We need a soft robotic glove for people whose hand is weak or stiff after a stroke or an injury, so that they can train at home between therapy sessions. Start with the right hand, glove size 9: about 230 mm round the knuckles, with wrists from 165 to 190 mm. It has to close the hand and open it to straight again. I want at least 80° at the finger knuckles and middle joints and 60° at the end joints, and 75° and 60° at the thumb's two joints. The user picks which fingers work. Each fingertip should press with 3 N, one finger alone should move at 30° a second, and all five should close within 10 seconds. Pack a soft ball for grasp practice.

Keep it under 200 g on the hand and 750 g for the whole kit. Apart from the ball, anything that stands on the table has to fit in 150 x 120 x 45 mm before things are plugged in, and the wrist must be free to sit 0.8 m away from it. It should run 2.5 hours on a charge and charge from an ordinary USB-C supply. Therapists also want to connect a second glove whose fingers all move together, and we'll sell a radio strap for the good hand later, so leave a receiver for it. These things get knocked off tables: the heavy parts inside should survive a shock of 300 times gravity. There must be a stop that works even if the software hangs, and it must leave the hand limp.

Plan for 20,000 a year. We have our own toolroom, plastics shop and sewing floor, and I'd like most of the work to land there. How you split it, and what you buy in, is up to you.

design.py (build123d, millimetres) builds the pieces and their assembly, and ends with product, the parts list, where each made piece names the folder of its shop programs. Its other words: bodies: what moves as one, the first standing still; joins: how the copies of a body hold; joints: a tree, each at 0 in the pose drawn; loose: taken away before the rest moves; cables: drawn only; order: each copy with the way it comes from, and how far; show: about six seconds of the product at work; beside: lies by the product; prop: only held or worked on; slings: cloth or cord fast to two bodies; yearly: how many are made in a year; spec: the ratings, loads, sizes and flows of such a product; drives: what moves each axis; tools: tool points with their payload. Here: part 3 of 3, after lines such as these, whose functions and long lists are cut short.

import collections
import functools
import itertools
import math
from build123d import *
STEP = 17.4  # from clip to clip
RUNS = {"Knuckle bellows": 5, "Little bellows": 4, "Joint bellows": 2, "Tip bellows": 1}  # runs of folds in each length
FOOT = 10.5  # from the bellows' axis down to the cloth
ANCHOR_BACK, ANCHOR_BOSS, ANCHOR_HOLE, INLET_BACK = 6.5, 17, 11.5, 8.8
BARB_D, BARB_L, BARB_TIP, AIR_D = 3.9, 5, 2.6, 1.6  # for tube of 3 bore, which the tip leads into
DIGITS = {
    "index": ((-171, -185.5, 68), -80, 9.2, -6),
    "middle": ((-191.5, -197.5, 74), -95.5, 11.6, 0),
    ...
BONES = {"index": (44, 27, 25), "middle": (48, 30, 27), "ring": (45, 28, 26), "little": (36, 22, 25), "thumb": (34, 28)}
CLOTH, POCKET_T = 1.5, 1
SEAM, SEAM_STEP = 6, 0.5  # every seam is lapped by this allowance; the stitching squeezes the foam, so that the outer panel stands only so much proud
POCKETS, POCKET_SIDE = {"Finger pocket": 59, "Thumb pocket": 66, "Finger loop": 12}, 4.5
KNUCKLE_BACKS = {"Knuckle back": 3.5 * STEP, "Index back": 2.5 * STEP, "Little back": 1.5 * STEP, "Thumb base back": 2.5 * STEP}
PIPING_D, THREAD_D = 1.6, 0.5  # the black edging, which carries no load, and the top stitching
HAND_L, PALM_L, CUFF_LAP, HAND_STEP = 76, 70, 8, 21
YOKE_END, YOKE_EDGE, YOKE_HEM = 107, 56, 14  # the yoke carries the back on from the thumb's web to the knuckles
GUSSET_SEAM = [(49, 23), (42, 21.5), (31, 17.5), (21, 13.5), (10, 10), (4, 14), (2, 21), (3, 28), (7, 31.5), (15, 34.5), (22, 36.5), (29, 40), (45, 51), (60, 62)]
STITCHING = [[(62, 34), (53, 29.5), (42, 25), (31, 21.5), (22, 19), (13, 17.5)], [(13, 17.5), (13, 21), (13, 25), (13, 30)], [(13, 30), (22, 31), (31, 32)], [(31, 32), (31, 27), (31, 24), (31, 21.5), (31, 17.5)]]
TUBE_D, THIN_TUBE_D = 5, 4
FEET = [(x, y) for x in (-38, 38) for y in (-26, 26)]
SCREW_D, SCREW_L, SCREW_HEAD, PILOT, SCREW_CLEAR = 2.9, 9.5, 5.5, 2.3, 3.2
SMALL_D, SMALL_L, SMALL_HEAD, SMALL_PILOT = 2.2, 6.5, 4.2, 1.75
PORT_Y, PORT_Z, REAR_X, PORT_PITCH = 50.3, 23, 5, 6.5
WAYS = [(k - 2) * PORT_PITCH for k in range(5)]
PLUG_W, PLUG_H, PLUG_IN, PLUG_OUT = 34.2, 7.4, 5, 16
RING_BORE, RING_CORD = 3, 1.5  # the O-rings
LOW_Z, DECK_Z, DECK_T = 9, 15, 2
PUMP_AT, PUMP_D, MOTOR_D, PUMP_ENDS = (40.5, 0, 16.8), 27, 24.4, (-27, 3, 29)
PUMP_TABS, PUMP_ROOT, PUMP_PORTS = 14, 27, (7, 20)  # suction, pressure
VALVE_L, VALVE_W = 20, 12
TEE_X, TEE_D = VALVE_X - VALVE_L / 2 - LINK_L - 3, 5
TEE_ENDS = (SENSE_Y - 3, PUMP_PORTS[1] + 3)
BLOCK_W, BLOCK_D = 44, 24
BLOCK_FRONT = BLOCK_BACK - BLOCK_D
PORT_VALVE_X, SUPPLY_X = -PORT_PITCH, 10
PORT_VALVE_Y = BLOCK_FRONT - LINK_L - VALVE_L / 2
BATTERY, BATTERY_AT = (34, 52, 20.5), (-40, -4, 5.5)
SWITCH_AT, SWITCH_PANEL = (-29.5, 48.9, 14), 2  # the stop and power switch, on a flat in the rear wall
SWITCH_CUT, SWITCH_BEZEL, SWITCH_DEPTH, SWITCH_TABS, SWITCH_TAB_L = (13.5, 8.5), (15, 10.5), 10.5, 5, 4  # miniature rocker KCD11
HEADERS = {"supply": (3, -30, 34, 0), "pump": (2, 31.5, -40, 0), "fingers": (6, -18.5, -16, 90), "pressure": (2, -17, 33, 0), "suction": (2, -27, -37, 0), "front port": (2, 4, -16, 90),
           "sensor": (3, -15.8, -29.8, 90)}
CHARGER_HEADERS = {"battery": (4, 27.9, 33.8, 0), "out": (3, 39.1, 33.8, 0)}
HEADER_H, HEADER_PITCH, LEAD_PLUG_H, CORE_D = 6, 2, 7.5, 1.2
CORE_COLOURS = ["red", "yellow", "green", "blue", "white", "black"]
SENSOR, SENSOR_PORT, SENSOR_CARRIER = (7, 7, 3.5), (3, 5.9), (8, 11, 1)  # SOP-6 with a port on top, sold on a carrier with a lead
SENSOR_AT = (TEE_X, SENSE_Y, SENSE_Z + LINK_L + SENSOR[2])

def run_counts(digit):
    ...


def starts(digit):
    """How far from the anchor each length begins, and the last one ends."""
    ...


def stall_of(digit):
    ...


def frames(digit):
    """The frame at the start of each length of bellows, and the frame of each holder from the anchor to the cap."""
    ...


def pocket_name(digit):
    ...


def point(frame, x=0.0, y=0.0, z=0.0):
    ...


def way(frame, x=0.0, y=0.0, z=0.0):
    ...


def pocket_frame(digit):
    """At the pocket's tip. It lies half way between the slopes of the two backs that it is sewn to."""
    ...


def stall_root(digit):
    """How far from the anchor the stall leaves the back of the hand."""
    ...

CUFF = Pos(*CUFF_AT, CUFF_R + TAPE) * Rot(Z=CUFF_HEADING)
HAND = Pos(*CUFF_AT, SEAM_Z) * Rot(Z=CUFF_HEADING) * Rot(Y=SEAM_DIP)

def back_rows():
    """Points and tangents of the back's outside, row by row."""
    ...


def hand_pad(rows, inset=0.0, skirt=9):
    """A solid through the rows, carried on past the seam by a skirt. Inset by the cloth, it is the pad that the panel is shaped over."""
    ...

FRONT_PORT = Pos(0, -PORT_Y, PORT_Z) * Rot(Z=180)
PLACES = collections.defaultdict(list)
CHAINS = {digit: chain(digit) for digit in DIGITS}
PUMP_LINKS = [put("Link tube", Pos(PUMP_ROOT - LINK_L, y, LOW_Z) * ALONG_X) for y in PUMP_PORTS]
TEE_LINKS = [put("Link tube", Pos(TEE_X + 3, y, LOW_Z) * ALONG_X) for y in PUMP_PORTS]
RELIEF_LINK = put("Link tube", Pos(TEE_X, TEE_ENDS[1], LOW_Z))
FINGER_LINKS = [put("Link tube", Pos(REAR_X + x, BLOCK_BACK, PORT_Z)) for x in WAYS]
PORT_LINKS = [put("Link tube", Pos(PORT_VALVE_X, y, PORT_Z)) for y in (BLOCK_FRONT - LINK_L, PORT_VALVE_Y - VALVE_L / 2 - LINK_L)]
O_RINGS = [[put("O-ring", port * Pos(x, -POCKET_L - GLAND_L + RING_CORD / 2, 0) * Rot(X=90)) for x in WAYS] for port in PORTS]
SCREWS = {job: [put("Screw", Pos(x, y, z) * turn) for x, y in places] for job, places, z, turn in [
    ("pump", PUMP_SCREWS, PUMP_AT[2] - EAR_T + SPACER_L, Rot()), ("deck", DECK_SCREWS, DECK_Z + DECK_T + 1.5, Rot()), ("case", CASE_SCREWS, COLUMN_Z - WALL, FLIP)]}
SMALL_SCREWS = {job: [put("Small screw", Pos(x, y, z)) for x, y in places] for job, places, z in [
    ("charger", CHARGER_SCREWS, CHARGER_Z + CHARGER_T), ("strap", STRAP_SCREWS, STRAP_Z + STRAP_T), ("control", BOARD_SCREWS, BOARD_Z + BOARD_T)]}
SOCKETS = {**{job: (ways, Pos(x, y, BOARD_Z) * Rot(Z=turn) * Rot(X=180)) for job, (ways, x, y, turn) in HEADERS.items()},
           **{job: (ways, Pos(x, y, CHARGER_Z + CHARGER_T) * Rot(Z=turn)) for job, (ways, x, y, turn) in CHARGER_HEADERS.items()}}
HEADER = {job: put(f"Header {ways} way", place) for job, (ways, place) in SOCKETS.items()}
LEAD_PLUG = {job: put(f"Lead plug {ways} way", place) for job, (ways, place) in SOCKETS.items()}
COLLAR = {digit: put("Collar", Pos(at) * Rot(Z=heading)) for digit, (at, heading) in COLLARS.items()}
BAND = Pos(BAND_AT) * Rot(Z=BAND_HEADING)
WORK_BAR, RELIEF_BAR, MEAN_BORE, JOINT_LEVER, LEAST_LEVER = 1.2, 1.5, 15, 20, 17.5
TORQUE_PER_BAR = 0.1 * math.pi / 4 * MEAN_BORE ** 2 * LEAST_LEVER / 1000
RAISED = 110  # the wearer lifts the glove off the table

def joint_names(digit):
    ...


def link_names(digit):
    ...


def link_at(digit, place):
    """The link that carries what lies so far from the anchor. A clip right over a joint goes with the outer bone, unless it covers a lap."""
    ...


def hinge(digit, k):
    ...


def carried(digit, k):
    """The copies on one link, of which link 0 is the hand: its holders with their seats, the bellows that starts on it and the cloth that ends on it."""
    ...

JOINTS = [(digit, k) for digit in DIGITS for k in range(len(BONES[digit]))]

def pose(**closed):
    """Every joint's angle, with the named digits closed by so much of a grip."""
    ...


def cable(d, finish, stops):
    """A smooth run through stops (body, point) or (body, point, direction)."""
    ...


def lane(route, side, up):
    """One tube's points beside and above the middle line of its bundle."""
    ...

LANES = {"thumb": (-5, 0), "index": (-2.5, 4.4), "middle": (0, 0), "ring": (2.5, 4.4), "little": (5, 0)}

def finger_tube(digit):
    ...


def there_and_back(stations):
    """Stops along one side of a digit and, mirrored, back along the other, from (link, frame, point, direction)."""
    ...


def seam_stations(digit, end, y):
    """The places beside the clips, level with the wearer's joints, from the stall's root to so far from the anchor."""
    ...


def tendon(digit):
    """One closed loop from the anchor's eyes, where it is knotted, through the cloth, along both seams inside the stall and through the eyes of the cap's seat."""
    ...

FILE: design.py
def piping(digit):
    """The edging runs from the back of the hand along one side of the stall, round the pocket's rim and back along the other."""
    (width, depth, _, _, reach), length, rim = stall_of(digit), POCKETS[pocket_name(digit)], pocket_frame(digit)
    r, tip = width / 2 + POCKET_T, starts(digit)[-1] + reach + POCKET_T
    return cable(PIPING_D, "black fabric", there_and_back([
        ("hand", frames(digit)[0][0], (stall_root(digit), r - SEAM_STEP, -FOOT - depth), (1, 0, 0)), *seam_stations(digit, tip - length - SEAM, r - SEAM_STEP),
        *((link_at(digit, tip - back), rim, (-back, r, 0), (1, 0, 0)) for back in (length, reach + STEP, reach)),
        *((link_names(digit)[-1], rim * Pos(X=-r) * Rot(Z=-angle), (0, r, 0), (1, 0, 0)) for angle in (0, 60))]))


def sewn_on_back(d, finish, lines):
    """Edging or thread that follows the back of the hand along lines of its plan."""
    back = hand_pad(back_rows())
    tops = [[max((at for at, _ in back.find_intersection_points(Axis((x, y, 0), UP))), key=lambda at: at.Z) for x, y in line] for line in lines]
    return [cable(d, finish, [("hand", point(HAND, *at)) for at in line]) for line in tops]


def front_tube(k):
    side, up = list(LANES.values())[k]
    start = [("controller", point(FRONT_PORT, -WAYS[k], PLUG_OUT + y), way(FRONT_PORT, y=1)) for y in (0.5, BARB_L)]
    return cable(THIN_TUBE_D, "black plastic", start + lane([(-7, -92, 12), (-14, -111, 3.4), (-17, -127, 2.1)], 0.8 * side, 0.8 * up))


# The way of each lead through the case: points, its direction there, and the degrees that it twists on to the next.
ROUTES = {
    "battery": [((-17, 31, 17), (0.5, 0.5, -0.2)), ((10.5, 35, 17.5), (1, 1, -0.2)), ((19, 38.5, 17), (1, -0.1, 0.4)), ((32, 45, 23.5), (0.2, 0.2, 1)), ((33, 39.5, 30), (-0.1, -1, 0))],
    "supply": [((38, 38, 24), (-0.1, 0.9, 0.2)), ((35, 44, 19.5), (-0.2, 0, -0.8)), ((28, 43, 14.5), (-0.7, 0, 0.1), 45), ((19, 43.5, 14.2), (-1, 0, -0.1), 45),
               ((10, 43, 13.6), (-1, 0, 0), 45), ((1, 42.5, 13.6), (-1, 0, 0), 45), ((-8.5, 42.5, 14), (-1, 0, 0.1)), ((-18.5, 38.5, 15.5), (-1, -0.1, 0)), ((-28, 34.5, 18.5), (-0.3, -0.2, 0.5))],
    "to switch": [((-20.5, 38.5, 13.5), (-0.6, -0.6, -0.1))],
    "from switch": [((-46.5, 27.5, 23), (-0.2, 0.3, 0.5)), ((-45, 36, 25.5), (0.3, 0.3, -0.2)), ((-35.5, 35, 19), (0.8, -0.2, 0.2))],
    "pump": [((26.5, -30.5, 26.5), (-1, 0.1, 0.2)), ((15, -32.5, 14), (0.1, -0.3, -1)), ((22, -38, 8), (1, -0.5, 0.1))],
    "fingers": [((-21.5, 22, 21), (0, -1, 0)), ((-21.6, 0, 16.5), (0, -1, 0)), ((-21, -7, 16), (0.2, -1, 0))],
    "pressure": [((-5, 31, 12.5), (-1, 0, 0.4)), ((-21, 27.5, 12.8), (-1, -0.1, 0)), ((-32, 28, 8), (-0.9, 0.5, -0.4)), ((-33, 37.5, 5.5), (1, 1, 0.1)), ((-23, 36.5, 10.5), (0.7, -1, 0.9)), ((-17.5, 33, 20), (0.3, 0, 0.8))],
    "suction": [((-3, -14, 5.5), (-0.2, -1, 0)), ((-7, -35, 5.5), (-0.4, -1, 0.1)), ((-17, -42, 8), (-1, 0, 0.3)), ((-26, -38.5, 16), (-0.3, 0.3, 1))],
    "front port": [((4, -23.5, 18), (0, -1, -1)), ((3, -26, 11), (0.3, -0.2, -1)), ((4.5, -20, 4), (0.1, 1, 0)), ((3.5, -11.5, 11), (0, 0, 0.7))],
    "sensor": [((-14.5, -12, 27), (-0.2, -0.9, -0.1)), ((-14.5, -24, 21.5), (0.1, -0.6, 0)), ((-7, -39.5, 14), (-0.6, -0.5, -1)), ((-19.5, -31.5, 11), (-0.3, 0.6, 0.9))],
}


def inside(d, finish, *stops):
    return cable(d, finish, [("controller", *stop) for stop in stops])


def lead(job, *stops, source=None, first_pitch=CORE_D + 0.1):
    """The cores of a lead, side by side through stops (point, direction) into their plug; a source is a plug at its other end, wired pin to pin."""
    ways, place = SOCKETS[job]
    # the flat lead is followed back from its plug
    rows = [(point(place, z=LEAD_PLUG_H), way(place, z=-1), way(place, 1), HEADER_PITCH)]
    for k, (at, heading, *twist) in reversed(list(enumerate(stops))):
        (_, last, across, _), heading = rows[0], Vector(heading).normalized()
        across -= (heading + last) * (across.dot(heading) / (1 + heading.dot(last)))
        rows.insert(0, (Vector(at), heading, across.rotate(Axis((0, 0, 0), heading), sum(twist)), CORE_D + 0.1 if k else first_pitch))
    if source:
        plug = SOCKETS[source][1]
        rows.insert(0, (point(plug, z=LEAD_PLUG_H), way(plug, z=1), way(plug, 1), HEADER_PITCH))
    return [inside(CORE_D, f"{CORE_COLOURS[-1 if k == ways - 1 else k]} plastic", *((at + across * pitch * (k - (ways - 1) / 2), heading) for at, heading, across, pitch in rows))
            for k in range(ways)]


def switched(cores, to_switch, from_switch):
    """Takes the red core out of its lead before the last two stops, and over the stop switch's solder tabs into its plug."""
    red = [stop[1:] for stop in cores[0]["through"]]
    tab_in, tab_out = (point(Pos(SWITCH_AT), side * SWITCH_TABS / 2, 1 - SWITCH_DEPTH - SWITCH_TAB_L) for side in (1, -1))
    return [inside(CORE_D, "red plastic", *red[:-3], *to_switch, (tab_in, LEFT)), inside(CORE_D, "red plastic", (tab_out, LEFT), *from_switch, red[-1]), *cores[1:]]


def made(material, finish, *names, **more):
    return {name: {"folder": name.lower().replace(" ", "_"), "material": material, "finish": finish, **more} for name in names}


def bought(name, finish, material, grams):
    return {"bought": name, "finish": finish, "material": material, "grams": grams}


# ================================================================ order of assembly
UP, DOWN, LEFT, BACK, FORE = (0, 0, 1), (0, 0, -1), (-1, 0, 0), (0, 1, 0), (0, -1, 0)


def step(names, side=UP, travel=45):
    return {"put": [names] if isinstance(names, str) else list(names), "from": side, "travel": travel}


def group(name, steps, side=UP, travel=45):
    return [{"group": name, "steps": steps}, step("@" + name, side, travel)]


def digit_steps(digit):
    """Anchor and seats are tacked to the open back, where the needle has room all round them; then the tendon is laid in, and pocket and loop are sewn on."""
    parts, (runs, holders) = CHAINS[digit], frames(digit)
    return [*(step(name, way(run, 1), 20) for name, run in zip(parts["backs"], runs)),
            *(step(name, way(holders[n], z=1), 30) for n, name in [*parts["seats"].items(), (0, parts["holders"][0])]),
            step(parts["pocket"], way(pocket_frame(digit), z=-1), 12), *(step(name, way(runs[0], z=-1), 12) for name in parts["loops"])]


def actuator_steps(digit):
    """Clips and cap go on the sewn glove. The tube is bonded and tried for leaks on the bench, threaded through the clips, and snapped into anchor and cap."""
    parts, (runs, holders) = CHAINS[digit], frames(digit)
    return [*(step(parts["holders"][n], way(holders[n], z=1), 30) for n in parts["seats"]),
            {"group": f"{digit} tube", "steps": [step(parts["inlet"]), *(step(name, way(run, 1), 15) for name, run in zip(parts["bellows"], runs))]},
            {"put": [f"@{digit} tube"], "in_place": "threaded"}]


def digit_joins(digit):
    inlet, holders, lengths, seats, backs, pocket, loops = CHAINS[digit].values()
    hand = "Hand back-1" if digit == "thumb" else "Yoke-1"
    joins = [[inlet, holders[0], "snap"], *([holders[0], cloth, "sew"] for cloth in sorted({"Hand back-1", hand}))]
    for seam, how in (([inlet, *lengths], "glue"), ([hand, *backs], "sew")):
        joins += [[b, a, how] for a, b in itertools.pairwise(seam)]
    joins += [[back, pocket, "sew"] for back in backs[-2:]] + [[backs[0], loop, "sew"] for loop in loops] + [[holders[n], seat, "glue"] for n, seat in seats.items()]
    for k, (first, last) in enumerate(itertools.pairwise(itertools.accumulate(run_counts(digit), initial=0))):
        for n in range(max(first, 1), last + 1):
            joins += [[lengths[k], holders[n], "snap"], [backs[k] if n * STEP > stall_root(digit) else hand, seats[n], "sew"]]
    return joins


product = {
    "name": "Pneumatic hand rehabilitation glove",
    "yearly": 20000,
    "pieces": {
        **made("ABS", "#33202a plastic", "Base", "Rear socket", "Front socket", "Gallery stopper"),
        **made("ABS", "#301a1e plastic", "Lid"),
        **made("PC", "#1c1c22 clear", "Faceplate"),
        **made("ABS", "black plastic", "Valve deck", "Battery strap", "Seal plate", "Hose band", "Collar"),
        **made("PA6", "#20222a plastic", "Anchor"),
        **made("ABS", "#20222a plastic", "Clip", "Lug clip", "Clip seat", "Finger cap", "Lug cap", "Thumb cap", "Cap seat"),
        **made("acetal (POM)", "black plastic", "Plug"),
        **made("acetal (POM)", "white plastic", "Line tee"),
        **made("TPU", "black plastic", *RUNS, flexible=True),  # 80 Shore A
        **made("TPU", "#20222a plastic", "Inlet"),  # 60 Shore D
        **made("rubber", "black rubber", "Foot", "Pump buffer"),
        **made("silicone", "grey rubber", "Pump sleeve"),
        **made("silicone", "white rubber", "Link tube", "Sensor tube"),
        **made("foam", "dark grey foam", "Battery pad", "Battery bed", "Battery buffer", "Pump pad"),
        **made("fabric", "#e2861c fabric", "Hand back", "Yoke"),
        **made("fabric", "#e2861c fabric", *KNUCKLE_BACKS, "Middle back", "Tip back", "Thumb tip back", flexible=True),  # elastic knit
        **made("fabric", "#1b1b1e fabric", "Palm", "Palm flap", "Palm strap", "Knuckle strap", *POCKETS, "Cuff", "Cuff tab"),
        **made("fabric", "#2c2c30 fabric", "Cuff binding"),
        **made("FR4", "white", "Control board"),
        **made("FR4", "green", "Charger board"),
        "Ball": {**bought("spiky massage ball 52, hollow soft PVC", "#f0301e plastic", "PVC", 15), "prop": True},
        "Pump": bought("diaphragm air pump with 370 motor, 7.4 V 5.3 W, 4 L/min, +160 to -55 kPa", "steel", "mild steel S235", 62),
        "Valve": bought("3/2 solenoid air valve 7.4 V 0.6 W, 200 kPa, venting when off", "zinc steel", "mild steel S235", 13),
        "Valve block": bought("block of five 3/2 solenoid air valves 7.4 V 0.6 W each, 200 kPa, venting when off", "zinc steel", "mild steel S235", 55),
        "Relief valve": bought("air relief valve 150 kPa", "brass", "brass C360", 2),
        "Pressure sensor": bought("pressure sensor XGZP6857A, -100 to 200 kPa, 5 V, analogue, on a carrier with a lead", "black plastic", "PBT-GF30", 1),
        "Stop switch": bought("miniature snap-in rocker switch KCD11, on-off, 3 A", "red plastic", "PA6", 2),

        "Battery": bought("lithium polymer battery 2S 103450, 7.4 V 2000 mAh, with centre tap, protection and a 10k thermistor between the cells", "blue plastic", "aluminium 5052-H32", 78),
        **{f"Header {ways} way": bought(f"JST PH header B{ways}B-PH, 2 A", "white plastic", "PA6", 0.1 * ways) for ways in (2, 3, 4, 6)},
        **{f"Lead plug {ways} way": bought(f"JST PH plug PHR-{ways}, 2 A", "white plastic", "PA6", 0.1 * ways) for ways in (2, 3, 4, 6)},
        "O-ring": {"bought": f"ORING {RING_BORE}x{RING_CORD}", "material": "rubber NBR"},
        "Spacer": bought("brass spacer 3.1 x 4 x 2.5", "brass", "brass C360", 0.1),
        "Screw": {"bought": f"TAPPING {SCREW_D}x{SCREW_L}"},
        "Small screw": {"bought": f"TAPPING {SMALL_D}x{SMALL_L}"},
    },
    "bodies": {
        "controller": ["Base-1"],
        "hand": ["Hand back-1", "Yoke-1", "Palm-1", "Palm flap-1", "Palm strap-1", "Knuckle strap-1", "Knuckle strap-2", "Cuff-1", "Cuff binding-1", "Cuff binding-2", "Cuff tab-1", *COLLAR.values(),
                 *(name for d in DIGITS for name in (CHAINS[d]["inlet"], *carried(d, 0)))],
        **{link_names(d)[k + 1]: carried(d, k + 1) for d, k in JOINTS},
    },
    "joins": [
        *(join for digit in DIGITS for join in digit_joins(digit)),
        ["Yoke-1", "Hand back-1", "sew"], *([a, b, "sew"] for a in ("Palm-1", "Palm flap-1") for b in ("Hand back-1", "Cuff-1")),
        *([a, "Cuff-1", "sew"] for a in ("Hand back-1", "Cuff binding-1", "Cuff binding-2")),
        # Tab and straps are sewn on at one end, and hook on across the opening; the cuff takes wrists of 150 to 210 round.
        ["Cuff tab-1", "Cuff-1", "sew"], ["Palm strap-1", "Palm-1", "sew"], ["Knuckle strap-1", "Yoke-1", "sew"], ["Knuckle strap-2", "Yoke-1", "sew"],
        # Feet, faceplate, buffers and foam pads are self-adhesive.
        *([f"Foot-{k + 1}", "Base-1", "glue"] for k in range(len(FEET))),
        ["Faceplate-1", "Lid-1", "glue"], ["Battery pad-1", "Battery strap-1", "glue"], ["Pump pad-1", "Base-1", "glue"], ["Pump pad-2", "Control board-1", "glue"],
        *([name, "Base-1", "glue"] for name in ("Battery bed-1", "Battery buffer-1", "Battery buffer-2", "Pump buffer-1", "Pump buffer-2")),
        ["Stop switch-1", "Base-1", "snap"],
        ["Gallery stopper-1", "Front socket-1", "glue"], ["Seal plate-1", "Rear socket-1", "glue"], ["Seal plate-2", "Front socket-1", "glue"],  # solvent cement
        ["Plug-1", "Rear socket-1", "snap"], ["Plug-2", "Front socket-1", "snap"],  # they come out again when their arms are pinched
        # Sleeve and tubes are stretched over their seats, and the O-rings are squeezed seals that slide on the plugs' noses
        ["Pump sleeve-1", "Pump-1", "press"], ["Spacer-1", "Pump sleeve-1", "press"], ["Spacer-2", "Pump sleeve-1", "press"],
        *([link, end, "press"] for link, ends in [
            *((link, ("Pump-1", f"Valve-{k + 1}")) for k, link in enumerate(PUMP_LINKS)), *((link, ("Line tee-1", f"Valve-{k + 1}")) for k, link in enumerate(TEE_LINKS)),
            ("Sensor tube-1", ("Line tee-1", "Pressure sensor-1")), (RELIEF_LINK, ("Line tee-1", "Relief valve-1")),
            *((link, ("Valve block-1", "Rear socket-1")) for link in FINGER_LINKS),
            (PORT_LINKS[0], ("Valve block-1", "Valve-3")), (PORT_LINKS[1], ("Valve-3", "Front socket-1"))] for end in ends),
        *([ring, seat, "press"] for k, socket_ in enumerate(("Rear socket-1", "Front socket-1")) for ring in O_RINGS[k] for seat in (f"Plug-{k + 1}", socket_)),
        *([HEADER[job], "Control board-1" if job in HEADERS else "Charger board-1", "solder"] for job in SOCKETS),
        *([LEAD_PLUG[job], HEADER[job], "press"] for job in SOCKETS),  # held by their friction locks, and pulled by hand
    ],
    "joints": [
        # No axis of the machine: the glove lies on the table, free but for its hose, and the wearer's arm lifts it so that the fingers can curl
        {"name": "raise", "type": "slide", "on": "controller", "moves": "hand", "at": point(CUFF), "axis": UP, "range": [0, RAISED], "loose": True},
        *(hinge(digit, k) for digit, k in JOINTS),
    ],
    # The pockets and the thin, hose-like bellows are limp: each is fast to two links, folds between them, and stops them when it is taut.
    "slings": [[name, *link_names(d)[k:k + 2]] for d, k in JOINTS for name in [CHAINS[d]["bellows"][k]] + ([CHAINS[d]["pocket"]] if k == len(BONES[d]) - 1 else [])],
    # A drive is a bellows and the back that it is clipped to: the one grows and the tendon in the other can't, so that both curl.
    # There are five drives, one air line for each digit: the bellows of a digit share their pressure, and can't be moved one by one.
    "drives": [{"joint": joint_names(d)[k], "by": [CHAINS[d]["bellows"][k], CHAINS[d]["backs"][k]],
                "rated": round(WORK_BAR * TORQUE_PER_BAR, 2), "peak": round(RELIEF_BAR * TORQUE_PER_BAR, 2), "speed": 30} for d, k in JOINTS],
    "tools": [{"on": CHAINS[d]["holders"][-1], "at": point(frames(d)[1][-1], 0, 0, -JOINT_LEVER), "payload_kg": 0.31} for d in DIGITS],
    # Supply: USB-C, 5 V 2 A, into the charger board's boost charger. The battery lead joins it to the battery (7.4 V, 2000 mAh), its centre tap and its thermistor.
    # Battery rail: 7.4 V, 1.5 A with everything on, fused at 2 A, from the charger board through the stop switch (3 A) to the control board, by the supply lead.
    # Logic rail: 5 V, 0.1 A, from the control board's regulator, for processor, lamps, radio and pressure sensor.
    # Pump: 0.72 A, 1.3 A at the start; MOSFET Q9 with its flyback diode, by the pump lead.
    # Five finger valves: 0.08 A each; Q1 to Q5, by the six-way lead. Pressure, suction and front port valve: Q6 to Q8, each by its own lead.
    # Pressure sensor: stands in the tube on the line tee; switched by Q10 and read by the sensor lead. No wire goes to the glove.
    # Thirteen touch keys, 54 lamps, the beeper and the mirror strap's receiver are on the control board too.
    # Stop: the switch cuts the rail to pump and valves, whatever the processor does, and both gloves vent. The pause key and the watchdog let all gates fall.
    # Air: pump, pressure or suction valve, line tee with relief valve and sensor, supply tube, valve block, rear socket, plug, finger tube, bellows.
    # A valve that is off shuts the common line. A direction valve then vents its port of the pump, a finger valve its finger, and the front port's valve its socket.
    "cables": [
        # The finger hose, the front hose and the supply tube are no cables but air tubes, pushed over their barbs
        *(finger_tube(digit) for digit in DIGITS),
        *(front_tube(k) for k in range(len(WAYS))),
        inside(TUBE_D, "white rubber", ((TEE_X, TEE_ENDS[0] - 0.5, LOW_Z), FORE), ((-17.5, -20.5, 8.5), (0.3, -1, 0)), ((-2.5, -33, 14.5), (1, 0, 0.4)),
               ((13, -16.5, 21), BACK), ((SUPPLY_X, BLOCK_FRONT - 0.5, PORT_Z), BACK)),
        # A tendon is drawn through the knit with a needle, and runs under a zigzag stitch along the seams. Piping and stitching are sewn on all along.
        *(tendon(digit) for digit in DIGITS),
        *(piping(digit) for digit in DIGITS),
        *sewn_on_back(PIPING_D, "black fabric", [GUSSET_SEAM, [(x, YOKE_EDGE + 0.3) for x in range(HAND_L, YOKE_END, 6)]]),
        *sewn_on_back(THREAD_D, "#a85a10 fabric", STITCHING),
        # The leads are long enough for the control board to be lifted and unplugged.
        *lead("battery", ((-26, BATTERY_AT[1] + BATTERY[1] / 2, 17), BACK), *ROUTES["battery"]),
        *switched(lead("supply", *ROUTES["supply"], source="out"), ROUTES["to switch"], ROUTES["from switch"]),
        *lead("pump", ((PUMP_AT[0], PUMP_ENDS[0] - 2.5, PUMP_AT[2]), (0, -0.2, 1), -84), *ROUTES["pump"], first_pitch=PUMP_TABS),
        *lead("fingers", ((REAR_X - BLOCK_W / 2, 26.5, 22), LEFT), *ROUTES["fingers"]),
        *lead("pressure", ((0, PUMP_PORTS[1] + VALVE_W / 2 - 0.5, 11), BACK), *ROUTES["pressure"]),
        *lead("suction", ((0, PUMP_PORTS[0] - VALVE_W / 2 + 0.5, 11), FORE), *ROUTES["suction"]),
        *lead("front port", ((PORT_VALVE_X + VALVE_W / 2 - 0.5, PORT_VALVE_Y - 2.5, PORT_Z - 1.5), (1, -0.3, -0.3)), *ROUTES["front port"]),
        *lead("sensor", (point(Pos(SENSOR_AT), 2, -SENSOR_CARRIER[1] / 2), (0.6, -1, -0.3)), *ROUTES["sensor"]),
    ],
    "order": [
        step("Base-1"), step(["Pump pad-1", "Battery bed-1"]), step(["Battery buffer-1", "Battery buffer-2", "Pump buffer-1", "Pump buffer-2"]), step("Stop switch-1", BACK, 20),
        # The pump set and the port set are pushed together in a nest, tried for leaks there, and lifted in by one gripper each.
        *group("pump set", [step("Pump-1"), step("Pump sleeve-1", FORE), step(PUMP_LINKS, LEFT), step(["Valve-1", "Valve-2"], LEFT), step(TEE_LINKS, LEFT), step("Line tee-1", LEFT),
                            step(RELIEF_LINK, BACK), step("Relief valve-1", BACK), step(["Sensor tube-1", "Spacer-1", "Spacer-2"])]),
        step(SCREWS["pump"]),
        *group("charger", [step("Charger board-1"), step(HEADER[job] for job in CHARGER_HEADERS)]),
        step(SMALL_SCREWS["charger"]), step("Valve deck-1"),
        *group("port set", [step("Valve block-1"), step(FINGER_LINKS, BACK), step("Rear socket-1", BACK), step(O_RINGS[0], BACK), step("Seal plate-1", BACK),
                            step(PORT_LINKS[0], FORE), step("Valve-3", FORE), step(PORT_LINKS[1], FORE),
                            step("Front socket-1", FORE), step(O_RINGS[1], FORE), step("Seal plate-2", FORE), step("Gallery stopper-1", LEFT)]),
        step(SCREWS["deck"]), step("Pressure sensor-1"), step("Battery-1"),
        *group("strap", [step("Battery strap-1"), step("Battery pad-1", DOWN)]),
        step(SMALL_SCREWS["strap"]), step(LEAD_PLUG[job] for job in CHARGER_HEADERS),
        *group("board", [step("Control board-1"), step([*(HEADER[job] for job in HEADERS), "Pump pad-2"], DOWN), step((LEAD_PLUG[job] for job in HEADERS), DOWN)]),
        step(SMALL_SCREWS["control"]),
        *group("top", [step("Lid-1"), step("Faceplate-1")]),
        step(SCREWS["case"], DOWN), step((f"Foot-{k + 1}" for k in range(len(FEET))), DOWN),
        *group("glove", [step("Hand back-1"), step("Yoke-1", way(HAND, 1), 20), *(s for digit in DIGITS for s in digit_steps(digit)),
                         step("Knuckle strap-1", DOWN), step("Knuckle strap-2", DOWN), step(["Palm-1", "Palm flap-1"], DOWN), step("Palm strap-1", DOWN),
                         *group("cuff", [step("Cuff-1"), step("Cuff binding-1", way(CUFF, 1)), step("Cuff binding-2", way(CUFF, -1)), step("Cuff tab-1", DOWN)], way(CUFF, -1)),
                         *(s for digit in DIGITS for s in actuator_steps(digit))], UP, 80),
        # Collars and band are threaded on the finger tubes, which alone carry them; the tubes then go on the inlets and the plug
        *(step(name, way(place, 1)) for name, place in zip(COLLAR.values(), PLACES["Collar"])), step("Hose band-1", way(BAND, 1)),
        step("Plug-1", BACK, 20), step("Plug-2", FORE, 20),
        step("Ball-1"),
    ],
    "show": [
        {"move": {"raise": RAISED}, "seconds": 0.7},
        {"move": pose(thumb=1, index=1, middle=1, ring=1, little=1), "seconds": 1.3},
        {"move": pose(thumb=-0.2, index=-0.2, middle=-0.2, ring=-0.2, little=-0.2), "seconds": 1.1},
        {"move": pose(thumb=3), "seconds": 0.7},
        {"move": pose(index=1), "seconds": 0.7},
        {"move": pose(middle=1), "seconds": 0.7},
        {"move": pose(ring=1, little=1), "seconds": 0.7},
        {"move": pose(), "seconds": 0.6},
    ],
    "beside": ["Ball-1"],
    "spec": {
        "grams": 570,
        "volts": 7.4, "watts": 7.3, "run_hours": 2.0,  # the mean of a session: once a valve has pulled in, its coil is held at half current
        # A digit is a closed chamber: the air goes as far as the cap, and leaves again by the inlet
        "flows": [
            *({"of": "air", "bar": WORK_BAR, "in": point(frames(d)[1][0], 1 - INLET_BACK - BARB_L), "out": point(frames(d)[1][-1]), "bore": 1.5} for d in DIGITS),
        ],
    },
}
